Hand-over note after the visit to a university laser laboratory.

They weld small steel and titanium assemblies with a 2 kW fibre laser, and fixed optics no longer reach the seams. They want a six-axis laser welding arm on its own floor platform, with the welding head fitted. Other laboratories have asked for the same. Plan on 100 a year.

What it has to do:
- Carry 12 kg, with the centre of gravity up to 120 mm in front of the tool flange and 100 mm off its axis.
- Reach 1,440 mm from the vertical axis to the wrist centre.
- Turn at least 300° on its foot.
- Move the three main axes at 140°/s or more, and the wrist axes at 300°/s or more.
- Return to a point within ±0.1 mm.

What it has to fit:
- Tool flange to ISO 9409-1-50-4-M6.
- Head: QBH fibre socket, 100 mm collimator, 300 mm focus, four M5 threads on a 32 mm square.
- Argon at 3 bar, by an 8 mm hose.
- Our existing controller: 230 V three-phase, 4 kW at most. Its cables end in heavy-duty hoods, size 16 B for power and 10 B for signals. Eight 24 V user lines must reach the elbow.
- Floor area 1.25 by 1.4 m, step no higher than 120 mm, four M16 floor anchors.
- At most 500 kg in all. Their hoist lifts 250 kg, and must manage the arm without its platform.

Conditions: fume, metal dust and spatter, and students at the controls. The main axes need mechanical stops that hold a stretched, loaded arm at full speed. After a crash on the foot's axis, the stop must be renewable without hoisting the robot.

We have machining, sheet metal, welding, gear cutting and assembly in house, and suppliers for every usual kind of casting, forging, moulding, extrusion, printing, coating and drive.

## Design

**Loads on a stretched arm**

I start with the arm held out level. I split the reach into a 200 mm shoulder offset, a 590 mm upper arm and 650 mm from elbow to wrist centre, which makes 1,440 mm. The flange lies 180 mm further out. My mass estimates are 26 kg for the upper arm, 21 for the elbow, 9 for the forearm and 5 for the wrist.

- J2: 9.81 × (26 × 0.30 + 21 × 0.59 + 9 × 1.04 + 5 × 1.31 + 12 × 1.54) = about 535 N m.
- J3: 9.81 × (9 × 0.45 + 5 × 0.72 + 12 × 0.95) = about 187 N m.
- J4 and J5: the load's lever is √(300² + 100²) = 316 mm, so 37 N m, and 41 with the wrist's own weight.
- J6: 12 × 9.81 × 0.10 = 12 N m.

Repeatability rules out ordinary planetary gearboxes. Three arc minutes of play at J2 would move a flange 1.42 m away by 1.2 mm. I take cycloidal reducers for J1 to J3 and strain wave units for J4 to J6.

**Where the wires go**

Dust, spatter and a near full turn speak against a loose bundle along the whole arm, so the wires go through J1, J3, J4 and J5. The J1 and J3 motors therefore stand beside their axes and drive hollow reducers through spur gears: 85 to 23 teeth at J1, 74 to 26 at J3. J4 and J5 use toothed belts, 1 to 1, ahead of 80 to 1 reducers.

J2 is different. A hollow J2 would need a spur stage too. I put its motor on the axis, and the wires pass J2 in a loop of 28 mm conduit.

Twist sets the tie points. J1 turns 170° each way over 315 mm along the axis, or 540°/m, and the 3 mm encoder cables bear 600. J5 turns 125° over 160 mm, or 780°/m, so there the encoder lines become separate 1.8 mm pairs, which bear 1,000.

**One arm beside the shoulder, one cheek at the wrist**

A forked upper arm would hold the elbow on both sides, but its second half would stand where the J2 and J3 motors are. A single arm beside the turret leaves that side free. The price is a twist of about 47 kg × 9.81 × 0.13 m = 60 N m, which a closed box section carries easily, with under 1 MPa of shear.

At the wrist I consider bevel gears with both motors back in the elbow. A flange only 100 mm from J5 would cut that axis to about 30 N m. But it takes two shafts through the forearm and bevel gears to set at their ends, where a motor in the wrist takes only wires. The J6 motor goes into the wrist itself.

**Drives**

| Axis | Motor | Ratio | Needed / rated, N m | Speed, °/s | Motor rpm / top |
|---|---|---|---|---|---|
| J1 | 1.5 kW | 120 | no gravity load / 460 | 180 | 3,610 / 4,800 |
| J2 | 2 kW | 121 | 535 / 745 | 160 | 3,230 / 4,000 |
| J3 | 1 kW | 104 | 187 / 265 | 190 | 3,300 / 4,800 |
| J4, J5 | 400 W | 80 | 41 / 63 | 360 | 4,800 / 4,800 |
| J6 | 150 W | 50 | 12 / 16 | 550 | 4,580 / 4,800 |

The stretched arm has about 82 kg m² round J1, so the peak of 1,225 N m brings it to speed in about 0.2 s, the rotor's own inertia left aside. Every motor has a brake; J2's holds 12 × 121 = 1,450 N m before losses. The reducers' own bearings carry the links. At J4 a 100 mm ball bearing in the elbow's nose shares the forearm's tilting load.

**Metal where it moves, metal where it stands**

The turret, upper arm, elbow, forearm and wrist housing are sand castings in A356-T6. Their closed, curved, hollow shapes suit cores, and 100 a year suits patterns better than dies. Iron links of the same walls would weigh 2.6 times as much. The upper arm is 152 mm wide at its waist with 10 mm walls; J2's peak of 1,960 N m bends it with only about 16 MPa, where the sand-cast alloy bears about 60 in fatigue, so in normal moves stiffness governs. The base doesn't move, and is ductile iron.

Most round pieces are turned, steel plates are laser-cut, and the head's bracket and mount are milled. The covers are printed in PA12, since a mould for each would make only 100 a year. They sit on foam gaskets with hard lands at the screws. The elbow cap holds a conduit thread, so it is aluminium and seats on bare metal.

**Crashing without a hoist**

The links alone bring about 400 J into the J1 stop; with rotors and gears I estimate 540 J. Rubber blocks 50 mm high, at the stop's radius of 140 mm, would take 20° off each end of the turn, and 540 J asks for more. Instead, a 25 mm pin in the turret meets a mild steel blade that reaches in from outside. At the drive's peak the pin pushes with 1,225 / 0.14 = 8.8 kN, and the blade's root sees 8,750 × 52 / (25 × 26.7² / 6) = 153 MPa. S235 of that thickness yields at 225, so it stays straight. A crash bends it by an estimated 18 mm. Two M12 screws release it from outside.

J2 and J3 run onto polyurethane buffers. J2's backward buffer may see 46 kN at 277 mm from the axis, a moment of 12.7 kN m, which also sizes the platform. With anchors right under the robot's 340 mm bolt square, one would be pulled with 26 kN. With anchors 990 by 1,120 mm apart it is about 9 kN. So the platform is a 20 mm plate of 1,120 by 1,250 mm on a welded tube frame, 100 mm high.

**Plugs, gas and head**

The hoods meet a plate at the back of the base. Power uses all 18 contacts, signals 40 of 42. The encoders' back-up cell is changed from outside. The eight user lines end in two sockets on the elbow. Argon enters a valve on the head's mount, crosses the mount in a 6 mm bore and splits to two nozzle hoses. The beam stands 120 mm in front of the flange.

**Building and servicing it**

Turret, J1 reducer and base go together first, then the J1 motor and cable tower, the J2 drive, the upper arm, the elbow built on the bench, the forearm, the wrist and the J6 drive. The harness is pulled in next, and tied with each hollow joint in the middle of its range. The J4 and J5 motors and the covers follow, then the platform and the head. The pins that clock the reducers' outputs are pressed into loose links, or into bare reducers with the anvil under the carrier, so their press force doesn't pass through a reducer's bearings. Two hatches open the J4 drive, one cover the J5 drive, and both motor plates have slots for belt tension. Zero notches at each joint take a gauge key.

**Check against the brief**

Changes asked for below, to the stops and to the controller's program, are still missing from the model that follows, and hold up its release.


- 12 kg at the stated offsets: met for holding, on rated torque at every axis and with my mass estimates; the bearings' tilting loads in fast moves are to be tested.
- Reach 1,440 mm: met.
- Turn on the foot: met, 340°.
- Speeds: met; the slowest main axis does 160°/s, the slowest wrist axes 360.
- ±0.1 mm: to be tested.
- Flange, head, argon, plugs and user lines: met.
- 230 V: met. 4 kW: not met until the motors' draw is capped, and then to be tested, because the motors add up to 5.45 kW and the limit relies on their not all working hard together. The controller's program must see to that, with a cap of 4 kW on their summed draw by gentler acceleration, which lengthens quick moves. That cap isn't in the model yet, and whether the existing controller can take it is to be cleared up before release.
- Floor area and step: met, 1.12 by 1.25 m and 100 mm. Four anchors: met.
- Mass: met by estimate, 435 kg in all, of which the arm with its head is 160, under the hoist's 250. Turret and elbow have threads for eye bolts.
- Fume, dust and spatter: to be tested.
- Students at the controls: not shown. The model leaves out the cabinet with the stop circuit, and has no laser-proof guard with an interlocked door. Both must be settled by a risk assessment.
- Stops: not met until those of J2 and J3 come earlier and the crash damage named below is dealt with, and then to be tested. J1's blade is renewed without a hoist: met.

The weak spots come from my own trade-offs. A full-speed crash passes the reducers' momentary torque and may yield the castings in small spots, so both need inspection afterwards. This stays open: either softer stops or stronger reducers and castings prevent the damage, or the laboratory agrees to the inspections. The forward J2 buffer should give 11.5 mm, but over a corner of the platform a level elbow touches down after about 6. J3's downward buffer should give 8.4 mm, but the forearm meets the shoulder after about 7. The stiffness of both is only an estimate. Both stops, and the controller's limits with them, must come earlier, by angles to be worked out once the buffers' stiffness is measured; that costs a few degrees of downward travel, but no reach. J4 and J5 have no motor speed in hand at 360°/s. The J1 encoder cables run at nine tenths of their twist limit.

design.py (build123d, millimetres) builds the pieces and their assembly, and ends with product, the parts list, where each made piece names the folder of its shop programs. Its other words: bodies: what moves as one, the first standing still; joins: how the copies of a body hold; joints: a tree, each at 0 in the pose drawn; couples: gears, screws, belts and cables; order: each copy with the way it comes from, and how far; show: about six seconds of the product at work; stands: false if it is held, hung or bolted down; mounted: what a wall, door or bench holds; yearly: how many are made in a year; spec: the ratings, loads, sizes and flows of such a product; drives: what moves each axis; tools: tool points with their payload; harnesses: wires and cables with their ends, holds and runs, cut to length; tolerances: datums, sizes and fits that matter, by piece. Part 1 of 6:

FILE: design.py
"""Six-axis laser welding arm: 12 kg payload, 1440 mm reach, on its floor platform."""

import math
from bisect import bisect
from functools import cache
from itertools import accumulate
from types import SimpleNamespace as Sizes
from typing import NamedTuple

from build123d import *


# ---------------------------------------------------------------- Axes and pose
# Each link has its own frame: x forward, y to the left (the motors' side), z up when all joints stand at zero.
DECK = 100  # top of the platform
J2_X, J2_Z = 200, 370  # shoulder, from the middle of the foot
ARM = 590  # J2 to J3
REACH = 650  # J3 to the wrist centre
HAND = 180  # wrist centre to the tool flange
POSE = {"J1": 57, "J2": 1, "J3": 34, "J4": 52, "J5": -48, "J6": -38}
LIMITS = {"J1": (-170, 170), "J2": (-90, 112), "J3": (-150, 68), "J4": (-180, 180), "J5": (-125, 125), "J6": (-360, 360)}
OVERRUN = 1  # the stops of J1 to J3 are met so far past the controller's limits

PLATFORM = Rot(0, 0, -30) * Pos(30, -40, DECK)
BASE = Pos(0, 0, DECK) * Rot(0, 0, 180)
TURRET = BASE * Rot(0, 0, POSE["J1"])
UPPER = TURRET * Pos(J2_X, 0, J2_Z) * Rot(0, POSE["J2"], 0)
ELBOW = UPPER * Pos(0, 0, ARM) * Rot(0, POSE["J3"], 0)
FORE = ELBOW * Rot(POSE["J4"], 0, 0)
WRIST = FORE * Pos(REACH, 0, 0) * Rot(0, POSE["J5"], 0)
FLANGE = WRIST * Pos(HAND, 0, 0) * Rot(POSE["J6"], 0, 0)

# ---------------------------------------------------------------- Shop standards
PITCH = {3: 0.5, 4: 0.7, 5: 0.8, 6: 1, 8: 1.25, 10: 1.5, 12: 1.75, 16: 2}
CLEARANCE = {3: 3.4, 4: 4.5, 5: 5.5, 6: 6.6, 8: 9, 10: 11, 12: 13.5, 16: 18}
CAP_HEAD = {3: (5.5, 2.5), 4: (7, 3), 5: (8.5, 4), 6: (10, 5), 8: (13, 6), 10: (16, 8), 12: (18, 10), 16: (24, 14)}  # ISO 4762: head, key
STOCK = 3  # machining stock on castings
DRAFT = 1.5
LEAD, SMALL_LEAD = 0.5, 0.3  # lead-in chamfers
PLAY, WIDE_PLAY = 0.04, 0.08  # come off every pilot: up to 110 across, and above
RAMP = 2  # an O-ring enters its bore over a ramp so deep
FOAM, FOAM_GAP, LAND = 2, 1.4, 7  # cover gaskets of self-adhesive closed-cell EPDM; a land round each screw sets their squeeze at 30 %
LAND_HOLE = LAND + 0.2
PIN_LENGTH = {4: 8, 6: 14, 12: 24}  # dowels, by their diameter
NOTCH, NOTCH_CORNER = 6, 2
LIMITER, WIDE_WASHER = Sizes(bore=CLEARANCE[5], d=8, high=10), (5.3, 15, 1.2)  # a brass sleeve in a nylon foot takes its M5 screw's preload, and a wide washer keeps the foot down


class Holes(NamedTuple):
    """A pattern of like holes that enter the metal at a face."""

    face: Plane
    spots: list
    d: float
    depth: float
    pitch: float = 0  # tapped
    through: bool = True
    sink: tuple = ()  # counterbore: diameter, depth
    reamed: bool = False

    @property
    def core(self):
        """The drill's diameter."""
        return self.d - (self.pitch or self.reamed * (0.1 if self.d <= 6 else 0.15))

    @property
    def drilled(self):
        """Depth of the drill's full diameter."""
        return self.depth if self.through else self.depth + (2.5 * self.pitch or 0.6 * self.reamed)

    def seats(self, lift=0):
        """Where the screws' heads bear, so far above the face."""
        return [self.face.location * Pos(x, y, lift - (self.sink[1] if self.sink else 0)) for x, y in self.spots]


class Notch(NamedTuple):
    """A slot along a face's x. Each joint has one in both of its links, and stands at zero when a gauge key drops into the two"""

    face: Plane
    inner: float
    outer: float
    depth: float = 4

    @property
    def outline(self):
        return self.outer - self.inner, NOTCH, NOTCH_CORNER, (self.outer + self.inner) / 2


def tapped(face, spots, m, depth, through=False, pitch=None):
    return Holes(face, spots, m, depth, pitch or PITCH[m], through)


def plain(face, spots, m, depth, sunk=0):
    return Holes(face, spots, CLEARANCE[m], depth, sink=(math.floor(CAP_HEAD[m][0] + 1), sunk) if sunk else ())


def pinned(face, d, *spots):
    return Holes(face, list(spots), d, PIN_LENGTH[d] / 2 + 0.5, through=False, reamed=True)


def opposite(holes, place=Pos()):
    """The same holes in the mating piece, in whose frame the first has that place."""
    return holes._replace(face=flipped(Plane(place * holes.face.location)), spots=[(x, -y) for x, y in holes.spots])


def polar(r, angle):
    return r * math.cos(math.radians(angle)), r * math.sin(math.radians(angle))


def ring(pcd, count, start=0):
    return [polar(pcd / 2, start + 360 * k / count) for k in range(count)]


def corners(length, width, x=0, y=0):
    return [(x + i * length / 2, y + j * width / 2) for i, j in ((1, 1), (-1, 1), (-1, -1), (1, -1))]


def facing(way, x=0, y=0, z=0):
    """The plane through a point that looks along an axis of its link."""
    normal = Vector(*(int(way[0] + "1") * (way[1] == axis) for axis in "XYZ"))
    return Plane((x, y, z), (0, 1, 0) if way[1] == "X" else (1, 0, 0), normal)


def flipped(plane):
    return Plane(plane.origin, plane.x_dir, -plane.z_dir)


def clocked(plane, angle):
    return Plane(plane.location * Rot(0, 0, angle))


# ---------------------------------------------------------------- Bought drives
# Cycloidal reducers: z runs from the carrier's face toward the input.
RV1 = Sizes(od=222, pilot=182, pcd=204, n=12, m=8, flange=20, seat=44, case=62, carrier=150, length=74, out_pcd=122, out_m=10,
            bore=64, tube=60, tube_pcd=78, sun=92, gear_seat=80, gear_pilot=70, gear_pcd=82, gear_m=5, ratio=32.54)
RV2 = Sizes(od=222, pilot=190, pcd=206, n=16, m=8, flange=22, seat=46, case=64, carrier=160, length=84, out_pcd=130, out_m=10,
            bore=37, sun=0, ratio=121)
RV3 = Sizes(od=181, pilot=150, pcd=167, n=12, m=6, flange=19, seat=38, case=50, carrier=120, length=60, out_pcd=98, out_m=8,
            bore=43, tube=40, tube_pcd=56, sun=68, gear_seat=65, gear_pilot=48, gear_pcd=59, gear_m=4, ratio=36.57)
CARRIER_SCREWS, GEAR_SCREWS, TUBE_SCREWS = 12, 6, 4
DRAIN_ANGLE, DRAIN_BORE, DRAIN_HIGH = 75, 6, 34
J1_PORT = tapped(facing("-Z"), [polar(RV1.out_pcd / 2, DRAIN_ANGLE)], 10, 9, pitch=1)
RECESS = 4  # a carrier's pilot goes so deep into its link
CORD, GROOVE_AT = 2, 6  # O-ring on a case's pilot, and its place above the seat
TUBE_CORD, TUBE_GROOVE_AT = 1.5, 5  # the same on a cable tube
RING_SEAT = {2: (1.5, 2.8), 1.5: (1.15, 2.2)}  # depth and width for each cord: squeezed by a quarter

# Strain wave units: z runs from the flange's seat toward the output. Size 25 is hollow; size 17 is closed, and keyed straight on its motor's shaft.
SW25 = Sizes(od=115, flange=9, pcd=102, n=12, m=4, body=90, depth=27.5, out_z=21, in_z=-33.5, bore=29, shaft=35, out_d=76, out_pcd=57, out_m=4, pin_at=15, in_d=42, in_pcd=35.5, ratio=80)
SW17 = Sizes(od=84, flange=7, pcd=74, n=12, m=3, body=64, depth=28.5, out_z=20, in_z=-33.5, bore=8, shaft=18, out_d=54, out_pcd=40, out_m=3, pin_at=0, in_d=22, in_pcd=0, ratio=50)
SW25.out_spots, SW17.out_spots = ring(SW25.out_pcd, SW25.n), ring(SW17.out_pcd, 4, 30) + ring(SW17.out_pcd, 4, 60)
INPUT_SCREWS = 6
OUT_PILOT, OUT_WEB = 2, 7  # depth of the recess for an output, and the web that is screwed to it

# A diamond pin clocks the fixed and the turning flange of each reducer to its link
for unit in (RV1, RV2, RV3):
    unit.pin, unit.out_pin = pinned(Plane.XY.offset(unit.seat), 6, (unit.pcd / 2, 0)), pinned(facing("-Z"), 6, polar(unit.out_pcd / 2, 195))
for unit in (SW25, SW17):
    unit.pin, unit.out_pin = pinned(facing("-Z"), 4, polar(unit.pcd / 2, 15)), pinned(Plane.XY.offset(unit.out_z), 4, polar(unit.out_pcd / 2, unit.pin_at))

# Servo motors: z runs from the flange's face along the shaft; the sockets stand on the +x side, each (z, the way its mouth looks).
FRAME_130 = dict(side=130, across=168, flange=14, pilot=110, spigot=5, pcd=145, m=8, shaft=22, reach=55, key=6, tip=8, rotor=68, cap=104, encoder=36, brake=52, plugs=(23, 17), cord=2)
MOTOR_1 = Sizes(**FRAME_130, length=212, sockets=((-140, (1, 0, 0)), (-194, (1, 0, 0))))
MOTOR_2 = Sizes(**FRAME_130, length=236, sockets=((-170, (0.6, -0.8, 0)), (-218, (0.6, 0.8, 0))))
MOTOR_3 = Sizes(side=90, across=118, flange=10, pilot=80, spigot=3, pcd=100, m=6, shaft=16, reach=40, key=5, tip=5, rotor=46, cap=84, encoder=26, brake=44, plugs=(), header=20, cord=1.5, length=174,
                sockets=((-26, (0, -1, 0)), (-50, (0, -1, 0))))
MOTOR_45 = Sizes(side=60, across=80, flange=7, pilot=50, spigot=3, pcd=70, m=5, shaft=14, reach=28, key=5, tip=0, rotor=32, cap=56, encoder=22, brake=34, plugs=(), header=15, length=119,
                 sockets=((-76, (0, -1, 0)), (-108, (0, -1, 0))))
MOTOR_6 = Sizes(side=40, across=54, flange=5, pilot=30, spigot=2.5, pcd=46, m=4, shaft=8, reach=25, key=3, tip=0, rotor=19, cap=38, encoder=20, brake=28, plugs=(), header=15, length=107,
                sockets=((-74, (0, -1, 0)), (-97, (0, -1, 0))))
PLUG_LENGTH, PLUG_THREAD = {23: 58, 17: 48}, 6  # round plugs M23 x 1 and M17 x 1
KEY_DEPTH = {3: 1.4, 5: 2.3, 6: 2.8}  # DIN 6885, in the hub

# Spur stages of J1 and J3
SPUR_1 = Sizes(module=2, wheel=85, pinion=23, width=16, hub=38, length=54)
SPUR_3 = Sizes(module=1.5, wheel=74, pinion=26, width=12, hub=30, length=39)
BACKLASH, END_WASHER = 0.08, 2
OVERHANG = 2  # a pinion's teeth stand so far past each side of its wheel

# Belt stages of J4 and J5: HTD 5M
BELT_PITCH, BELT_WIDTH, PULLEY_TEETH = 5, 9, 36
J4_BELT, J5_BELT = 375, 575
PITCH_R = PULLEY_TEETH * BELT_PITCH / (2 * math.pi)
BELT_LAND, BELT_BACK = 0.57, 1.17
PULLEY_R = round(PITCH_R - BELT_LAND, 2)
GROOVE, PULLEY_RIM = Sizes(depth=2.2, root=1.55, flank=10, tip=0.5), 61  # the HTD 5M groove: radii at root and tips, and the flare of its flanks
J4_SPAN, J5_SPAN = ((belt - PULLEY_TEETH * BELT_PITCH) / 2 for belt in (J4_BELT, J5_BELT))
BELT_FROM_SEAT, BELT_FROM_MOTOR = 35, 13
PULLEY_WEB, PULLEY_PILOT, PULLEY_FLANGE = 6.2, 5, 1.2
PULLEY_SECTION = [(SW25.bore / 2, 0), (SW25.in_d / 2, 0), (SW25.in_d / 2, -PULLEY_PILOT, -LEAD), (PULLEY_RIM / 2, -PULLEY_PILOT), (PULLEY_RIM / 2, PULLEY_FLANGE - PULLEY_PILOT),
                  (PULLEY_R, PULLEY_FLANGE - PULLEY_PILOT), (PULLEY_R, PULLEY_WEB), (SW25.bore / 2, PULLEY_WEB, -0.3)]
PULLEY_HOLES = plain(Plane.XY.offset(PULLEY_WEB), ring(SW25.in_pcd, INPUT_SCREWS), 3, PULLEY_WEB)
MOTOR_PLATE, PLATE_EARS, EAR_X, EAR_WIDTH, SLOT_TRAVEL = 5, 84, 4, 20, 4
PLATE_WIDTH, PLATE_SIDE = PLATE_EARS + 14, MOTOR_45.side / 2 + 1
PLATE_OUTLINE = [(PLATE_SIDE, PLATE_SIDE, 6), (EAR_X + EAR_WIDTH / 2, PLATE_SIDE, 3), (EAR_X + EAR_WIDTH / 2, PLATE_WIDTH / 2, 4), (EAR_X - EAR_WIDTH / 2, PLATE_WIDTH / 2, 4),
                 (EAR_X - EAR_WIDTH / 2, PLATE_SIDE, 3), (-PLATE_SIDE, PLATE_SIDE, 6)]
PLATE_OUTLINE += [(x, -y, r) for x, y, r in PLATE_OUTLINE[::-1]]
PLATE_THREADS = tapped(Plane.XY.offset(MOTOR_PLATE), ring(MOTOR_45.pcd, 4, 45), MOTOR_45.m, MOTOR_PLATE, through=True)
SLEEVE_D, SLEEVE_BORE, SLEEVE_LENGTH, SLEEVE_PRESS = 27, 23, 72, 0.06
GLUE_SEAT = Sizes(d=23.5, depth=6.5)  # for the J4 guard; a plug keeps it bare when the tube's bore is coated with PTFE
SLEEVE_SECTION = [(SLEEVE_BORE / 2, 2, -1.5), (17, 2, -LEAD), (17, 0), ((SLEEVE_D + SLEEVE_PRESS) / 2, 0), ((SLEEVE_D + SLEEVE_PRESS) / 2, -5), (SLEEVE_D / 2 - 0.3, -6),
                  (SLEEVE_D / 2 - 0.3, -SLEEVE_LENGTH, -0.3), (GLUE_SEAT.d / 2, -SLEEVE_LENGTH, -LEAD), (GLUE_SEAT.d / 2, GLUE_SEAT.depth - SLEEVE_LENGTH),
                  (SLEEVE_BORE / 2, GLUE_SEAT.depth + LEAD - SLEEVE_LENGTH)]

# A nylon guard covers each reducer pulley, and leads the wires into the cable tube over a round lip
J4_GUARD = Sizes(r=24, gap=1, thick=2.5, spigot=6, d=GLUE_SEAT.d - 0.3, bore=18)  # glued into the tube's bare seat with epoxy
J5_GUARD = Sizes(r=34, under=23, thick=2.5, spigot=11, d=SLEEVE_BORE - 2, bore=17, screws=(-64, 23), foot=(22, 44), saddle=-30, top=33)  # stands on the forearm, and the tube turns round its spigot

# Stops. Each takes the stretched arm with 12 kg at full speed, rotors and gears included.
# J1 has 540 J: the pin bends a mild steel blade by 18 mm, or 7.4 degrees, with 21 to 37 kN, and itself stays elastic. The drive's peak torque, 8.8 kN, leaves the blade straight.
# J2 and J3 run square onto polyurethane buffers: J2 forward 340 J in 11.5 mm with 58 kN, J2 back in 14.6 mm with 46 kN, J3 115 J in 8.4 mm with 27 kN.
STOP = Sizes(d=25, m=20, pitch=1.5, thread=25, relief=3, neck=17.7, across=36, collar=8, root=1.5, length=35, boss=44)  # the collar is drawn tight, and keeps the bending out of the thread
BUFFER = Sizes(d=50, front=63, high=50, plate=5, m=8, stud=16)
ANVIL_SEAT, EAR_SEAT = (65, 76, 0.5, 0, 0), (48, 50, 0.5, 0, -8)  # the milled flats under the buffers
STOP_SECTION = [(0, -STOP.thread), (STOP.m / 2, -STOP.thread, -1), (STOP.m / 2, -STOP.relief), (STOP.neck / 2, -STOP.relief), (STOP.neck / 2, 0), (STOP.d / 2 + STOP.root, 0),
                (STOP.d / 2 + STOP.root, STOP.collar), (STOP.d / 2, STOP.collar + STOP.root), (STOP.d / 2, STOP.collar + STOP.length, -1), (0, STOP.collar + STOP.length)]


def buffer_thread(face):
    return tapped(face, [(0, 0)], BUFFER.m, BUFFER.stud + 2)


def eye_thread(face):
    """For a DIN 580 M12 eye bolt. The folded arm is hoisted on a two-leg sling, by one in the turret and one in the elbow."""
    return tapped(face, [(0, 0)], 12, 22)


def stop_thread(face, *spots):
    return tapped(face, list(spots), STOP.m, STOP.thread + 2.5, pitch=STOP.pitch)


# ---------------------------------------------------------------- Platform
PLATE_X, PLATE_Y, PLATE, PLATE_CORNER = 1120, 1250, 20, 15
POST, POST_WALL, POST_INSET = 100, 5, 65
BEAM, BEAM_WALL, INNER_BEAM_Y = DECK - PLATE, 4, 340
POSTS_X, POSTS_Y = PLATE_X - 2 * POST_INSET, PLATE_Y - 2 * POST_INSET
ANCHOR_HOLE = 40  # a socket reaches the floor's M16 anchors through these
ANCHOR = Sizes(side=POST - 2, thick=10, corner=9)
POST_LENGTH = BEAM - ANCHOR.thick

# ---------------------------------------------------------------- Base
BASE_R, BASE_FLANGE_R, BASE_RIM, BASE_WALL = 176, 200, 140, 9
FOOT_SQUARE, FOOT_R, FOOT_WIDTH, FOOT, GUSSET_Y = 340, 275, 100, 22, 37
BOX_END, BOX_WIDTH, BOX_TOP = 245, 216, 134
BASE_DECK, BASE_PAD, BASE_HOLE = 85, 80, 98  # undersides of the deck and of its pad, and the hole in it
BASE_SEAT_D, BASE_PAD_D = 170, 190  # faced under and over the pad
BASE_NOTCH = Notch(Plane.XY.offset(BASE_RIM), BASE_R - 12, BASE_R + 6, 3)
TRUNK, TRUNK_REACH = 14, 15  # the harness in the base; from its middle to its clamp's screw
CLAMP_THREAD = tapped(facing("-Z", z=62), [(-105, TRUNK_REACH)], 5, 11)
STOP_R = 140  # the J1 stop pin from the axis
# The stop blade reaches in through a slot in the right side of the rim, where it is inspected and renewed by two screws. Its x runs outward from the axis
BLADE = Sizes(tip=120, shoulder=192, end=222, width=124, thick=25, waist=13, flare=7.5, root=8, slot=56, under=3, column=32, cover=4)
BLADE_SEAT = clocked(Plane.XY.offset(107), -90)
BLADE_THREADS = tapped(BLADE_SEAT, [(BLADE.shoulder + 14, side * (BLADE.width - BLADE.column) / 2) for side in (1, -1)], 12, 24)
BLADE_HOLES = plain(Plane.XY.offset(BLADE.thick), BLADE_THREADS.spots, 12, BLADE.thick)
BLADE_BACK = [(BLADE.end, BLADE.width / 2, 4), (BLADE.shoulder, BLADE.width / 2, 2)]
BLADE_STEM = [(x, BLADE.waist / 2 + (x - STOP_R) * math.tan(math.radians(BLADE.flare)), radius) for x, radius in ((BLADE.shoulder, BLADE.root), (BLADE.tip, 3))]
COVER_TONGUE = [(x, BLADE.slot / 2 - 1, 1) for x in (BLADE.shoulder, BASE_R - BASE_WALL)]
BLADE_OUTLINE, STOP_COVER_OUTLINE = (half + [(x, -y, radius) for x, y, radius in half[::-1]] for half in (BLADE_BACK + BLADE_STEM, BLADE_BACK + COVER_TONGUE))
STOP_PAD = (24, BLADE.thick, 3)  # one on each flank
# J1 is greased from above; the old grease is pushed down through the reducer, and by a hose to this outlet under the blade
DRAIN_OUTLET = Sizes(m=14, pitch=1.5, across=19, high=12, inside=22)
OUTLET_THREAD = tapped(facing("-Y", 0, -BASE_R - 2.5, 48), [(0, 0)], DRAIN_OUTLET.m, BASE_WALL, through=True, pitch=DRAIN_OUTLET.pitch)
OUTLET_FLAT = Sizes(width=26, corner=10, low=OUTLET_THREAD.face.origin.Z - 12)
OUTLET_PLUG_THREAD = tapped(Plane.XY.offset(DRAIN_OUTLET.high), [(0, 0)], 10, 9, pitch=1)
FITTING_HIGH = 20  # of a straight push-in fitting
J1_UNIT = Plane.XY.offset(98)
J1_CARRIER_PIN = opposite(RV1.out_pin, J1_UNIT.location)
PANEL = facing("-X", -BOX_END, 0, 68)
PANEL_SIZE, WINDOW_SIZE, PANEL_SHEET, GASKET = (202, 122, 6), (174, 94, 8), 4, 1
GASKET_STOP = (4.3, 9, 0.8)  # a washer in each of the gasket's holes takes the screw's force and sets the squeeze
PANEL_SPOTS = corners(188, 108) + corners(64, 108)
FOOT_HOLES = Holes(Plane.XY.offset(FOOT + 2), corners(FOOT_SQUARE, FOOT_SQUARE), CLEARANCE[16], FOOT + 2, sink=(34, 2))
FOOT_WASHER = 4
FOOT_DOWELS = Holes(facing("-Z"), ring(410, 2, 45), 12, 14, through=False, reamed=True)
J1_CARRIER_HOLES = plain(facing("-Z", z=BASE_PAD), ring(RV1.out_pcd, CARRIER_SCREWS), RV1.out_m, J1_UNIT.origin.Z - BASE_PAD)
J1_DRAIN_WAY = J1_CARRIER_HOLES._replace(spots=J1_PORT.spots, d=14)
DECK_THREADS = tapped(Plane.XY.offset(BASE_DECK + BASE_WALL + 1), ring(232, 4, 45), 8, BASE_WALL + 1, through=True)  # hold the casting on the mill, and are then blanked
PANEL_THREADS = tapped(PANEL, PANEL_SPOTS, 4, 10)
EARTH_THREAD, EARTH_WASHER, EARTH_LUG = tapped(J1_CARRIER_HOLES.face, [(-54, 54)], 5, 10), 0.6, 0.8


def on_platform(holes):
    return [tuple((PLATFORM.inverse() * BASE * seat).position)[:2] for seat in holes.seats()]


FLOOR_THREADS = tapped(Plane.XY, on_platform(FOOT_HOLES), 16, PLATE, through=True)
FLOOR_DOWELS = Holes(Plane.XY, on_platform(FOOT_DOWELS), 12, 12.5, through=False, reamed=True)

# Connector plate: x across, y down, z out of the base. The sockets take heavy-duty hoods: size 16 B for power, 10 B for signals.
SOCKETS = {"Power": Sizes(at=(-63, 0), cut=(35, 82, 3), screws=(32, 103), hood=(43, 93)), "Signal": Sizes(at=(-15, 0), cut=(35, 66, 3), screws=(32, 83), hood=(43, 73))}
SOCKET_HIGH = 28
BOARD_AT, BOARD_SIZE, BOARD_SCREWS, BOARD, STANDOFF = (45, 20), (72, 42), (63, 33), 1.6, 10
CELL, CELL_HOLDER = Sizes(d=14.5, length=50.5), Sizes(at=(45, -18), d=20, hole=20.4, floor=-38, tail=-42, contact=0.5)  # the encoders' AA cell is changed from outside
EARTH_BAR = Sizes(at=(44.5, -38), length=81, width=9, high=8, screws=73, ways=11, pitch=6)  # its clamping screws face the plate's free edge
EARTH_WAYS = [((k - (EARTH_BAR.ways - 1) / 2) * EARTH_BAR.pitch, 0) for k in range(EARTH_BAR.ways)]
INLET_PINS = ["+5V_IN", "+5V_IN", "GND", "GND", "SENSE_5V", "SENSE_0V", *(f"SD{k}{line}" for k in range(1, 7) for line in "AB"), "SCREEN", "SCREEN"]
ENCODER_PINS = [("+5V", "GND", f"SD{k}A", f"SD{k}B", "VB", "SCREEN") for k in range(1, 7)]
SOCKET_THREADS = tapped(Plane.XY.offset(PANEL_SHEET), [spot for size in SOCKETS.values() for spot in corners(*size.screws, *size.at)], 4, PANEL_SHEET, through=True)
EARTH_BAR_THREADS = tapped(SOCKET_THREADS.face, [(EARTH_BAR.at[0] + x, EARTH_BAR.at[1]) for x, _ in ring(EARTH_BAR.screws, 2)], 4, PANEL_SHEET, through=True)
STANDOFF_HOLES = plain(Plane.XY.offset(PANEL_SHEET), corners(*BOARD_SCREWS, *BOARD_AT), 3, PANEL_SHEET)
TUBE_1, TUBE_3 = Sizes(d=RV1.tube, bore=54, length=120, flange=90), Sizes(d=RV3.tube, bore=35, length=97, flange=66)
TUBE_FLANGE = 4
SEAL_1, SEAL_3 = (TUBE_1.d, 80, 8), (TUBE_3.d, 52, 7)
GROMMET = Sizes(d=68, hole=49, thick=10, z=219)
O_RINGS = {  # bore and cord
    "J1 O-ring": (RV1.pilot - 3, CORD), "J2 O-ring": (RV2.pilot - 3, CORD), "J3 O-ring": (RV3.pilot - 3, CORD),
    "J1 tube O-ring": (TUBE_1.d - 3, TUBE_CORD), "J3 tube O-ring": (TUBE_3.d - 3, TUBE_CORD),
    "Base motor O-ring": (MOTOR_1.pilot, MOTOR_1.cord), "J3 motor O-ring": (MOTOR_3.pilot, MOTOR_3.cord),
}

# ---------------------------------------------------------------- Turret
SKIRT_R, SKIRT_TOP, TURRET_TOP, TURRET_WALL = 178, 218, 236, 9
TURRET_SEAT = J1_UNIT.origin.Z + RV1.seat
SKIRT_LIP = 2.5
GEAR_ROOF, J1_PILOT_DEPTH = 204, 21
DRUM_R, DRUM_NEAR, DRUM_FAR, WELL_R = 122, 54, -92, 104
NECK, NECK_NEAR, NECK_FAR = [(46, 190), (150, 190), (207, 196, 20), (206, 262), (96, 414), (58, 430, 12), (46, 400, 30)], 41, -88
ARM_FACE, ARM_PARTING = -95, -126  # the upper arm's inner face, and the plane where it is widest
J1_MOTOR_X = -SPUR_1.module * (SPUR_1.wheel + SPUR_1.pinion) / 2
MOTOR_PAD = 148
TURRET_GATE = facing("-X", J1_MOTOR_X - MOTOR_PAD / 2 + 1)  # the flat where the gate is milled off
SHELF_X, SHELF_FRONT, SHELF_HALVES = -30, -9, ((-51, 96), (-108, -153))  # pad for cable fittings and rear buffer: the back and the end of each half
J1_MOTOR = clocked(facing("-Z", J1_MOTOR_X, 0, TURRET_TOP), -90)  # its plugs look sideways, out of the elbow's way
J2_AXIS = facing("+Y", J2_X, 0, J2_Z)
J2_UNIT = J2_AXIS.offset(ARM_FACE - RECESS)
J2_SEAT, J2_SEAT_D = J2_AXIS.offset(18), 186
J2_MOTOR = clocked(flipped(J2_SEAT), -90)
J1_PINION_HOLE, J2_PINION_HOLE, J3_PINION_HOLE = 56, 44, 46
J1_CASE_THREADS = tapped(facing("-Z", z=TURRET_SEAT), ring(RV1.pcd, RV1.n, 180 / RV1.n), RV1.m, 18)
J1_STOP_THREAD = stop_thread(facing("-Z", z=TURRET_SEAT), (0, -STOP_R))
STOP_BLOCK = (60, 80, 43)  # solid round that thread, from the reducer's seat out to the skirt
J1_MOTOR_THREADS = tapped(flipped(J1_MOTOR), ring(MOTOR_1.pcd, 4, 45), MOTOR_1.m, 18)
J1_NIPPLE = tapped(Plane.XY.offset(TURRET_TOP), [(-47, -73)], 6, 9)
J1_VENT = tapped(Plane.XY.offset(TURRET_TOP), [(SHELF_X, 78)], 10, 11, pitch=1)  # lets the air out at the first fill, and stays shut for a grease change
J1_CASE_PIN, J2_CASE_PIN = opposite(RV1.pin, J1_UNIT.location), opposite(RV2.pin, J2_UNIT.location)
SKIRT_NOTCH = Notch(J1_CASE_THREADS.face, SKIRT_R - 13, SKIRT_R + 5, 18)
TURRET_EYE, EYE_SEAT = eye_thread(facing("+Z", J2_X, 4, J2_Z + DRUM_R - 2)), 32

# Cable tower: a pipe that carries the hollow axis on upward, with a junction box on top
TOWER = Sizes(d=52, wall=4, foot=LIMITER.high, under=350, floor=5, top=424, lid=6, tie=374)
TOWER_FOOT, TOWER_BOX, TOWER_BOX_Y = (74, 126, 5, -1, -7), (68, 126), -29
TOWER_PAD = Sizes(front=38, sides=(58, -76))  # the shelf runs on under the whole foot
NECK_ROOT = 7  # radius between that shelf and the neck's back, which J2's moment pulls on
BOX_CORNER, BOX_GASKET = 6, Sizes(width=5, corner=17)  # of this box and the user box; their screws stand in the middles of the corners
TOWER_THREADS = tapped(Plane.XY.offset(TURRET_TOP), [(-19, -60), (3, -60), (-26, 46), (26, 46)], 5, 13)  # the key reaches the first two through the box's outlet
TOWER_RIM = facing("+Z", 0, TOWER_BOX_Y, TOWER.top)
GLAND, LID_GLAND, GLAND_PLAY = 32, 16, 0.4  # threads of the conduit fittings
TOWER_OUTLET = Holes(facing("-Z", -8, -57, TOWER.under), [(0, 0)], GLAND + GLAND_PLAY, TOWER.floor)
TOWER_INSERTS = Holes(TOWER_RIM, corners(*(side - 2 * BOX_CORNER for side in TOWER_BOX)), 5, 10)
LID_HOLES = Holes(Plane.XY.offset(TOWER.lid), corners(28, 30, 0, 14), LID_GLAND + GLAND_PLAY, TOWER.lid)
MOTOR_CONDUIT = 10.1
CONDUIT, CLIP_REACH = 28, 23  # the arm's conduit; from its middle to a clip's screw
TURRET_CLIP_THREAD = tapped(Plane.XY.offset(TURRET_TOP), [(SHELF_X - 12, -138)], 6, 12)
J2_CASE_THREADS = tapped(flipped(J2_UNIT.offset(RV2.seat)), ring(RV2.pcd, RV2.n, 180 / RV2.n), RV2.m, 18)
J2_MOTOR_THREADS = tapped(J2_SEAT, ring(MOTOR_2.pcd, 4, 45), MOTOR_2.m, 18)
DRUM_END = facing("-Y", J2_X, DRUM_FAR, J2_Z)
DRUM_NOTCH = Notch(clocked(DRUM_END, 90), DRUM_R - 14, DRUM_R + 4)
DRUM_MARK = Holes(DRUM_END, [polar(DRUM_R + 5, -12)], 16, 42)
J2_STOP_R = 160  # so far straight under the axis, a lug of the arm meets the front buffer
J2_ANVIL = [(60, 177), (157, 177), (157, 238), (130, 238, 10), (60, 216)]  # behind that buffer
J2_BUFFER_THREADS = [buffer_thread(facing("+X", J2_X - BUFFER.high, ARM_PARTING - 3, J2_Z - J2_STOP_R)), buffer_thread(facing("+Z", -77, ARM_PARTING, TURRET_TOP))]
J2_NIPPLE = tapped(J2_SEAT, [(0, -80)], 6, 9)
J2_DRAIN = tapped(J2_SEAT, [(0, 80)], 10, 11, pitch=1)
GREASE_WAY, COPPER_RING = 5, (10.2, 14, 1)
J1_GREASE_WAYS = Holes(J1_NIPPLE.face, J1_NIPPLE.spots + J1_VENT.spots, GREASE_WAY, TURRET_TOP - GEAR_ROOF + 2)
J2_GREASE_WAYS = Holes(J2_SEAT, J2_NIPPLE.spots + J2_DRAIN.spots, GREASE_WAY, 28)

# ---------------------------------------------------------------- Upper arm
SHOULDER_R, WAIST, ELBOW_R = 116, 152, 98
ARM_BACK, ARM_WALL, ARM_WEB = -170, 10, 14
ARM_GATE = facing("-Z", z=0.8 - SHOULDER_R)  # the flat where the gate is milled off
HUBS = [Sizes(z=0, unit=RV2, opening=156, pad=92, face=98, hole=60, toward=-90), Sizes(z=ARM, unit=RV3, opening=122, pad=75, face=82, hole=74, toward=90)]
SHOULDER_HOLES, ELBOW_HOLES = (plain(facing("-Y", 0, ARM_FACE - RECESS - ARM_WEB, hub.z), ring(hub.unit.out_pcd, CARRIER_SCREWS), hub.unit.out_m, ARM_WEB) for hub in HUBS)
ARM_EARTH_THREAD = tapped(ELBOW_HOLES.face, [polar(50, 15)], 5, ARM_WEB, through=True)
CAP_RIM = 7  # a cap's seat runs so far to each side of its screws
SHOULDER_CAP_THREADS, ELBOW_CAP_THREADS = (tapped(facing("-Y", 0, ARM_BACK, hub.z), ring(hub.opening + 2 * CAP_RIM, 4, 45), 4, 10) for hub in HUBS)
ARM_CLIP_THREADS = tapped(facing("-Y", 0, ARM_BACK), [(11, 150), (11, 330)], 6, 12)
ARM_INNER = facing("+Y", 0, ARM_FACE)
ARM_PINS = [opposite(hub.unit.out_pin, facing("+Y", 0, ARM_FACE - RECESS, hub.z).location) for hub in HUBS]
ARM_NOTCHES = [Notch(clocked(facing("+Y", 0, ARM_FACE, hub.z), hub.toward), hub.face + 4, hub.face + 27, 2.5) for hub in HUBS]
NOTCH_PAD, NOTCH_PAD_AT = 26, 5
PRESSURE_RING = 5  # steel under the carrier screws, whose heads would sink into the casting
ARM_LUG, LUG_THICK = [(30, 106), (0, 118, 12), (0, 183, 3), (-20, 183, 10), (-66, 131, 25), (-110, 133), (-60, 95)], 40  # both flanks run out in a radius
LUG_BACKING = [(60, 105), (15, 86, 30), (-45, 92, 60), (-125, 143), (0, 150)]  # the wall swells inward behind the lug, and leads its moment into both faces of the arm
ARM_LUG_AT = Plane(Rot(0, 180 - LIMITS["J2"][1] - OVERRUN, 0) * facing("-Y", 0, ARM_PARTING).location)
J3_STOP = Sizes(r=128, angle=90 + sum(LIMITS["J3"]) / 2, lean=6)  # the elbow's pin, which meets a buffer on each flank of the arm
J3_MET = polar(J3_STOP.r, J3_STOP.angle - LIMITS["J3"][1] - OVERRUN)
J3_BUFFER_THREADS = [buffer_thread(Plane(Pos(side * J3_MET[0], ARM_PARTING, ARM + J3_MET[1]) * Rot(0, side * J3_STOP.lean, side * 90)).offset(-STOP.d / 2 - BUFFER.high)) for side in (1, -1)]
ARM_EAR = [(-38, -1), (-17, -1), (-15, STOCK), (25, STOCK), (25, -20, 6), (-38, -76)]  # under each of those buffers
CAP_SEAT = 4  # what is left of a cover under its screws
ELBOW_CAP, SHOULDER_CAP, WRIST_CAP, COVER_WALL = 10, 14, 14, 3
GLAND_THREAD = tapped(Plane.XY.offset(ELBOW_CAP), [(0, 0)], GLAND, ELBOW_CAP, through=True, pitch=1.5)
ELBOW_CAP_SECTION = [(0, 0), (HUBS[1].pad, 0, -LEAD), (HUBS[1].pad, CAP_SEAT, -LEAD), (60, CAP_SEAT), (30, ELBOW_CAP), (0, ELBOW_CAP)]
ELBOW_CAP_HOLES = plain(Plane.XY.offset(CAP_SEAT), ELBOW_CAP_THREADS.spots, 4, CAP_SEAT)

# ---------------------------------------------------------------- Elbow
# Rows: x, bottom, top, motor side, arm side, fullness, parting.
NOSE = 190
ELBOW_ROWS = [(-156, -100, 72, -76, 66, 2.8, 0), (-90, -116, 110, -82, 79, 3, 0), (-45, -118, 136, -84, 86, 3.2, 0), (0, -110, 144, -84, 88, 3.2, 0), (56, -98, 146, -84, 88, 3.2, 0),
              (95, -90, 136, -83, 86, 3.1, 0), (136, -83, 109, -81, 82, 2.7, 0), (165, -79, 88, -78, 79, 2.2, 0), (NOSE + STOCK + 2, -75, 75, -75, 75, 2, 0)]
ELBOW_END, ELBOW_WALL = (36, "dome"), 7
BARREL_R, PORT_R, PORT_FACE = 102, 64, 90  # round the J3 reducer; the opening for the J3 motor
COLLAR = Sizes(d=132, depth=9, thick=8, grip=0.3)  # a rubber ring closes that opening round the motor
J3_AXIS = facing("+Y")
J3_UNIT = J3_AXIS.offset(ARM_FACE - RECESS)
J3_MOTOR_ANGLE, J3_CENTRES = 152, SPUR_3.module * (SPUR_3.wheel + SPUR_3.pinion) / 2
J3_MOTOR_AXIS = Plane(clocked(J3_AXIS, J3_MOTOR_ANGLE).location * Pos(J3_CENTRES, 0))
J3_SEAT, J3_SEAT_D, J3_ROOF = J3_MOTOR_AXIS.offset(7), 122, -15
J3_MOTOR = clocked(flipped(J3_SEAT), -90)
J3_CASE_THREADS = tapped(flipped(J3_UNIT.offset(RV3.seat)), ring(RV3.pcd, RV3.n, 180 / RV3.n), RV3.m, 13)
J3_MOTOR_THREADS = tapped(J3_SEAT, ring(MOTOR_3.pcd, 4, 45), MOTOR_3.m, 12)
J3_STOP_THREAD = stop_thread(facing("-Y", 0, DRUM_FAR), polar(J3_STOP.r, J3_STOP.angle))
J3_CASE_PIN = opposite(RV3.pin, J3_UNIT.location)
BARREL_NOTCH, NOSE_NOTCH = Notch(clocked(facing("-Y", 0, DRUM_FAR), -90), BARREL_R - 15, BARREL_R + 4), Notch(clocked(facing("+X", NOSE), 180), 65, 81)
J3_GREASE_FACE = facing("-Z", 0, -30, -96)
J3_NIPPLE = tapped(J3_GREASE_FACE, [(36, 0)], 6, 9)
J3_DRAIN = tapped(J3_GREASE_FACE, [(-62, 0)], 10, 11, pitch=1)
J3_GREASE_WAYS = Holes(J3_GREASE_FACE, J3_NIPPLE.spots + J3_DRAIN.spots, GREASE_WAY, 50)
SPOT_FACE, SPOT_DEPTH = 18, 22
ELBOW_POST = (42, 16)  # the harnesses and their plug pairs are tied to it
J4_UNIT, NOSE_BORE = facing("+X", 124), 118
NOSE_BEARING = Sizes(bore=100, od=125, width=13, ball=6.25, float=1)  # 61820-2RS: shares the forearm's tilting moment with the reducer, 50 behind it, and seals the nose
J4_CASE_PIN = opposite(SW25.pin, J4_UNIT.location)
J4_MOTOR = facing("+X", J4_UNIT.origin.X - BELT_FROM_SEAT - BELT_FROM_MOTOR, 0, J4_SPAN)
J4_CASE_THREADS = tapped(J4_UNIT, ring(SW25.pcd, SW25.n), SW25.m, 9)
BLOCK, BLOCK_SCREW = (26, 14, 14), 21  # two blocks carry the J4 motor plate
LUGS = facing("+Z", J4_MOTOR.origin.X, 0, J4_SPAN - EAR_X - BLOCK[2] / 2)
LUG_SEAT = (BLOCK[0] + 16, PLATE_EARS + BLOCK[1] + 4, 7, -BLOCK[0] / 2)
MOTOR_RELIEF = Sizes(face=facing("+Z", 0, J3_ROOF, J4_SPAN - (MOTOR_45.side + SLOT_TRAVEL) / 2 - 0.5), length=48, width=12)  # a flat on the J3 gear room lets the motor down its slots
LUG_THREADS = tapped(LUGS, [(-BLOCK_SCREW, side * PLATE_EARS / 2) for side in (1, -1)], 5, 13)
BLOCK_HOLE = plain(Plane.XY.offset(BLOCK[2]), [(-BLOCK_SCREW, 0)], 5, BLOCK[2])
BLOCK_THREAD = tapped(facing("+X", z=BLOCK[2] / 2), [(0, 0)], 5, 12)
HATCH_WIDTH, HATCH_LEDGE, HATCH_CORNER, HATCH_GAP = 124, 11, 10, 0.5
HATCH_SEAM, HATCH_SEAT, HATCH_TILT, FRONT_HATCH, REAR_HATCH = 50, 108, 18, 101, 114
REAR_SEAT = facing("+Z", HATCH_SEAM, 0, HATCH_SEAT)
FRONT_SEAT = Plane(REAR_SEAT.location * Rot(0, HATCH_TILT, 0))
HATCH_LAP = 20  # each seat runs so far past the seam
REAR_OPENING = (REAR_HATCH + HATCH_LAP, HATCH_WIDTH, HATCH_CORNER, (HATCH_LAP - REAR_HATCH) / 2)
FRONT_OPENING = (FRONT_HATCH + HATCH_LAP, HATCH_WIDTH, HATCH_CORNER, (FRONT_HATCH - HATCH_LAP) / 2)
FRONT_HATCH_THREADS = tapped(FRONT_SEAT, corners(80, HATCH_WIDTH - 13, 48), 4, 10)
REAR_HATCH_THREADS = tapped(REAR_SEAT, corners(58, HATCH_WIDTH - 13, -43), 4, 10)
HATCH_BOSS = 11  # round each screw's counterbore
HATCH_GASKET = [(REAR_HATCH + FRONT_HATCH - 2 * inset, HATCH_WIDTH - 2 * inset, HATCH_CORNER, (FRONT_HATCH - REAR_HATCH) / 2) for inset in (HATCH_GAP, HATCH_LEDGE)]  # outline and window
SEAM_ARCH = [(HATCH_WIDTH / 2 - HATCH_LEDGE, FOAM), (HATCH_WIDTH / 2 - HATCH_LEDGE - 1, 20, 10), (22, 30, 60)]  # under the flanges with which the hatches meet
SEAM_CROWN = [(HATCH_WIDTH / 2 - 1, FOAM), (HATCH_WIDTH / 2 - 1, 19, 2), (45, 30, 30), (20, 36.5, 60)]
SEAM_ARCH, SEAM_CROWN = (half + [(-y, *rest) for y, *rest in half[::-1]] for half in (SEAM_ARCH, SEAM_CROWN))
SEAM, SEAM_FLANGE = facing("+X", HATCH_SEAM, 0, HATCH_SEAT), 5
USER_PAD, USER_BOX = facing("+Z", -102, 0, 122), (52, 72, 18)
USER_BOX_THREADS = tapped(USER_PAD, corners(USER_BOX[0] - 2 * BOX_CORNER, USER_BOX[1] - 2 * BOX_CORNER), 4, 10)
USER_SOCKETS = [(0, 17), (0, -17)]
ELBOW_EYE = eye_thread(facing("-X", USER_PAD.origin.X - USER_BOX[0] / 2, 0, 107))
USER_WAY = Holes(USER_PAD, USER_SOCKETS, 16, 54)

# ---------------------------------------------------------------- Forearm
# Rows: x, far side, cover side, bottom, top, fullness.
ROOT_FACE, ROOT_D, ROOT_FLANGE, ROOT_PILOT, ROOT_PCD, FORE_FLANGE = 206, 136, 13, 100, 123, 10
FORE_ROWS = [(ROOT_FACE + 2, -55, 55, -55, 55, 2), (300, -55, 55, -55, 55, 2), (370, -55, 57, -56, 56, 2.1), (425, -57, 72, -62, 62, 2.8), (470, -57, 76, -64, 64, 3),
             (497, -50, 76, -64, 64, 3), (522, -22, 76, -63, 63, 3), (546, 24, 76, -61, 61, 3), (572, 63, 76, -56, 56, 3)]
FORE_ROOM = [(ROOT_FACE - 8, -47, 47, -47, 47, 2), (230, -47, 47, -47, 47, 2), (300, -49, 49, -49, 49, 2), (370, -49, 51, -50, 50, 2.1), (425, -51, 60, -56, 56, 2.8), (470, -51, 62, -57, 57, 3),
             (494, -44, 62, -57, 57, 3), (514, -21, 62, -55, 55, 3), (532, 12, 62, -48, 48, 3)]
CHEEK_IN, CHEEK_OUT, CHEEK_R, CHEEK_START, CHEEK_WIDTH, CHEEK_CORNER = 60, 86, 68, 402, 144, 48
COVER_TOP, COVER_EDGE, COVER_GASKET = 123, 18, 5.5
FORE_POST = (380, 13)  # the harness is tied to it
J5_UNIT = facing("-Y", REACH, 54)
J5_MOTOR = facing("+Y", REACH - J5_SPAN, J5_UNIT.origin.Y + BELT_FROM_SEAT - BELT_FROM_MOTOR)
CHEEK = facing("+Y", 0, CHEEK_OUT)
PLATE_POCKET, BELT_CHANNEL = (72, PLATE_WIDTH + 6, 9), (J5_SPAN, 72, 9, J5_SPAN / 2)  # length, width, corner, middle
J5_CASE_THREADS = tapped(J5_UNIT, ring(SW25.pcd, SW25.n), SW25.m, 9)
J5_CASE_PIN = opposite(SW25.pin, J5_UNIT.location)
CHEEK_NOTCH = Notch(facing("-Y", REACH, CHEEK_IN), CHEEK_R - 7, CHEEK_R + 5)
J5_PLATE_THREADS = tapped(J5_MOTOR, [(EAR_X, side * PLATE_EARS / 2) for side in (1, -1)], 5, 12)
COVER_THREADS = tapped(CHEEK, corners(70, 108, 552) + [(REACH + 54, 0)], 4, 10)
CHEEK_WAY = Holes(J5_MOTOR, [(56, 0)], 24, 17)  # for the J6 leads
CHEEK_POST_THREAD = tapped(J5_MOTOR, [(112, 8)], 4, 10)
FOREARM_EARTH_THREAD = tapped(J5_MOTOR, [(86, -14)], 5, 10)
GUARD_SEAT = facing("+Y", REACH, J5_MOTOR.origin.Y)
GUARD_THREADS = tapped(GUARD_SEAT, [(J5_GUARD.screws[0], side * J5_GUARD.screws[1] / 2) for side in (1, -1)], 5, 10)
FOREARM_HOLES = plain(facing("-X", ROOT_FACE), ring(ROOT_PCD, 8, 22.5), 5, FORE_FLANGE)
ROOT_LENGTH = ROOT_FACE - J4_UNIT.origin.X - SW25.out_z
SHAFT_RELIEF = SW25.shaft + 3
JOURNAL_R, JOURNAL_Z = NOSE_BEARING.bore / 2 + 0.01, ROOT_LENGTH - ROOT_FACE + NOSE - NOSE_BEARING.width
ROOT_SECTION = [(SLEEVE_D / 2, 2), (SHAFT_RELIEF / 2, 2), (SHAFT_RELIEF / 2, 0), (SW25.out_d / 2, 0), (SW25.out_d / 2, -OUT_PILOT, -LEAD), (43, -OUT_PILOT, -LEAD), (43, 12),
                (JOURNAL_R - 1, JOURNAL_Z - 4), (JOURNAL_R, JOURNAL_Z - 1), (JOURNAL_R, JOURNAL_Z + NOSE_BEARING.width), (53, JOURNAL_Z + NOSE_BEARING.width), (53, ROOT_LENGTH - ROOT_FLANGE),
                (ROOT_D / 2, ROOT_LENGTH - ROOT_FLANGE, -1), (ROOT_D / 2, ROOT_LENGTH, -LEAD), ((ROOT_PILOT - PLAY) / 2, ROOT_LENGTH), ((ROOT_PILOT - PLAY) / 2, ROOT_LENGTH + 4, -LEAD),
                (45, ROOT_LENGTH + 4, -1), (45, ROOT_LENGTH - ROOT_FLANGE), (35, 12), (35, OUT_WEB), (SLEEVE_D / 2, OUT_WEB, -LEAD)]
ROOT_HOLES = plain(facing("-Z"), SW25.out_spots, SW25.out_m, OUT_WEB)
ROOT_THREADS = tapped(Plane.XY.offset(ROOT_LENGTH), FOREARM_HOLES.spots, 5, ROOT_FLANGE, through=True)
J4_OUTPUT_PIN, ROOT_PIN = opposite(SW25.out_pin, Pos(0, 0, -SW25.out_z)), pinned(ROOT_THREADS.face, 4, (ROOT_PCD / 2, 0))
FOREARM_PIN = opposite(ROOT_PIN, J4_UNIT.offset(SW25.out_z).location)
ROOT_NOTCH = Notch(clocked(ROOT_THREADS.face, 180), ROOT_D / 2 - 7, ROOT_D / 2 + 5, ROOT_FLANGE + 0.5)

# ---------------------------------------------------------------- Wrist
WRIST_R, WRIST_NEAR, WRIST_FAR, WRIST_NOSE = 68, CHEEK_IN - 2, 2 - CHEEK_IN, 122
WRIST_ROWS = [(0, -66, 66, -46, 46, 3.2, 0), (45, -65, 65, -51, 50, 2.8, 0), (85, -61, 61, -55, 55, 2.2, 0), (WRIST_NOSE + STOCK + 2, -56, 56, -56, 56, 2, 0)]
WRIST_WELL, WRIST_ROOM_R, WRIST_SEAT_D, J6_SPIGOT, J6_PILOT_DEPTH = 124, 53, 68, 78, 20
J5_OUTPUT = facing("+Y", 0, J5_UNIT.origin.Y - SW25.out_z)
WRIST_HOLES = plain(J5_OUTPUT, SW25.out_spots, SW25.out_m, OUT_WEB)
J5_OUTPUT_PIN = opposite(SW25.out_pin, Pos(-REACH, 0, 0) * J5_UNIT.location)
WRIST_NOTCH = Notch(facing("+Y", 0, WRIST_NEAR), WRIST_R - 10, WRIST_R + 8)
WRIST_PORT = tapped(Plane(Rot(-65, 0, 0) * facing("+Y", 109, 60).location), [(0, 0)], 5, 22, through=True)  # for the leak test; a set screw with thread sealant closes it
WRIST_CAP_THREADS = tapped(facing("-Y", 0, WRIST_FAR), ring(119, 4, 45), 4, 10)
WRIST_POST, WRIST_POST_END = (-42, 0), -55  # the harness is tied to it
WRIST_EARTH_THREAD, EARTH_BOSS = tapped(facing("-Y", 0, -20), [polar(44, 115)], 5, 10), 12
J6_HOUSING_PCD = 95
J6_HOUSING_THREADS = tapped(facing("+X", WRIST_NOSE), ring(J6_HOUSING_PCD, 6, 15), 4, 10)
WRIST_PIN = pinned(J6_HOUSING_THREADS.face, 4, polar(J6_HOUSING_PCD / 2, 45))
TOOL_FLANGE = 14
J6_UNIT = facing("+X", HAND - TOOL_FLANGE - SW17.out_z)
J6_HOUSING_D, J6_COLLAR, J6_DEEP, J6_END = 107, J6_UNIT.origin.X - WRIST_NOSE, 32, 6  # the motor shaft's shoulder stands 1 mm short of the reducer's hub, which slides on its key
J6_MOTOR = clocked(J6_UNIT.offset(-J6_DEEP - J6_END), -90)
J6_HOUSING_SECTION = [(MOTOR_6.pilot / 2, -J6_DEEP - J6_END, -LEAD), (J6_SPIGOT / 2 - 3, -J6_DEEP - J6_END, -1), (J6_SPIGOT / 2 - 3, -J6_COLLAR - 9), ((J6_SPIGOT - PLAY) / 2, -J6_COLLAR - 6),
                      ((J6_SPIGOT - PLAY) / 2, -J6_COLLAR), (J6_HOUSING_D / 2, -J6_COLLAR, -LEAD), (J6_HOUSING_D / 2, 0, -1), (SW17.body / 2, 0, -LEAD), (SW17.body / 2, -J6_DEEP), (MOTOR_6.pilot / 2, -J6_DEEP)]
J6_HOUSING_HOLES = plain(Plane.XY, J6_HOUSING_THREADS.spots, 4, J6_COLLAR, sunk=7)
J6_CASE_THREADS = tapped(Plane.XY, ring(SW17.pcd, SW17.n), SW17.m, 8)
J6_HOUSING_PIN, J6_CASE_PIN = opposite(WRIST_PIN, J6_UNIT.location.inverse()), opposite(SW17.pin)
J6_MOTOR_THREADS = tapped(facing("-Z", z=-J6_DEEP - J6_END), ring(MOTOR_6.pcd, 4, 45), MOTOR_6.m, J6_END, through=True)
NOSE_RING = 21
NOSE_RING_SECTION = [(SW17.body / 2 + 0.1, 0, -LEAD), (SW17.od / 2, 0, -0.3), (SW17.od / 2, NOSE_RING, -1), (SW17.body / 2 + 0.1, NOSE_RING, -0.3)]
NOSE_RING_HOLES = plain(Plane.XY.offset(NOSE_RING), J6_CASE_THREADS.spots, SW17.m, NOSE_RING, sunk=4)
J6_NOTCH_ANGLE = 195
RING_NOTCH = Notch(clocked(NOSE_RING_HOLES.face, J6_NOTCH_ANGLE), SW17.body / 2 - 4, SW17.od / 2 + 4, 3)

# Tool flange: ISO 9409-1-50-4-M6
ISO_RIM, ISO_RECESS, ISO_DEPTH, ISO_CIRCLE, ISO_PIN = 63, 31.5, 6, 50, 6
TOOL_FACE = facing("+X")
FLANGE_SECTION = [(0, 2 - TOOL_FLANGE), (14, 2 - TOOL_FLANGE), (14, -TOOL_FLANGE), (SW17.out_d / 2, -TOOL_FLANGE), (SW17.out_d / 2, -TOOL_FLANGE - OUT_PILOT, -LEAD),
                  (ISO_RIM / 2, -TOOL_FLANGE - OUT_PILOT, -LEAD), (ISO_RIM / 2, 0, -LEAD), (ISO_RECESS / 2, 0, -LEAD), (ISO_RECESS / 2, -ISO_DEPTH), (0, -ISO_DEPTH)]
FLANGE_HOLES = plain(Plane.XY, SW17.out_spots, SW17.out_m, TOOL_FLANGE, sunk=6)
FLANGE_THREADS = tapped(Plane.XY, ring(ISO_CIRCLE, 4, 45), 6, 9)
FLANGE_DOWEL = Holes(Plane.XY, [(0, ISO_CIRCLE / 2)], ISO_PIN, 7, through=False, reamed=True)
J6_OUTPUT_PIN = opposite(SW17.out_pin, Pos(0, 0, -TOOL_FLANGE - SW17.out_z))
FLANGE_NOTCH = Notch(clocked(Plane.XY, J6_NOTCH_ANGLE), ISO_RIM / 2 - 4, ISO_RIM / 2 + 5, 9)

# ---------------------------------------------------------------- Laser head and its bracket (x across, y up the head, z out of the flange)
HEAD_BRACKET = Sizes(width=98, top=36, bottom=-64, thick=32, corner=10, spigot=5)
MOUNT = Sizes(d=64, length=52, foot=8)
BRACKET_HOLES = plain(Plane.XY.offset(HEAD_BRACKET.thick), FLANGE_THREADS.spots, 6, HEAD_BRACKET.thick, sunk=14)
BRACKET_DOWEL = Holes(facing("-Z"), [(0, -ISO_CIRCLE / 2)], ISO_PIN, 8, through=False, reamed=True)
MOUNT_THREADS = tapped(Plane.XY.offset(HEAD_BRACKET.thick), corners(84, 44), 5, 10)
MOUNT_HOLES = plain(facing("-Z"), MOUNT_THREADS.spots, 5, MOUNT.foot)
HEAD_HOLES = plain(facing("-Z"), corners(32, 32), 5, MOUNT.length, sunk=20)
GAS_PORTS = [tapped(facing(way, 0, side * (MOUNT.d / 2 - 2), 24), [(0, 0)], 10, 9, pitch=1) for way, side in (("+Y", 1), ("-Y", -1))]
GAS_WAY = Holes(GAS_PORTS[0].face, [(0, 0)], 6, MOUNT.d - 4)
HEAD_BLOCK = 72
MOUNT_AT = TOOL_FACE.offset(HEAD_BRACKET.thick).location
BEAM_X = HEAD_BRACKET.thick + MOUNT.length + HEAD_BLOCK / 2
HEAD_LEVELS = Sizes(top=222, socket=146, collimator=24, block=-84, drawer=-150, focus=-192, plate=-208, tube=-340, tip=-410)
FOCAL_LENGTH, STAND_OFF = 300, 12  # the beam comes to its focus so far beyond the nozzle's tip
MOUNT_PINS, HEAD_PINS = pinned(MOUNT_THREADS.face, 4, *ring(84, 2)), pinned(Plane.XY.offset(MOUNT.length), 4, *ring(46, 2))  # a round and a diamond pin in each joint keep the tool point
MOUNT_FOOT_PINS = opposite(MOUNT_PINS, Pos(0, 0, -HEAD_BRACKET.thick))
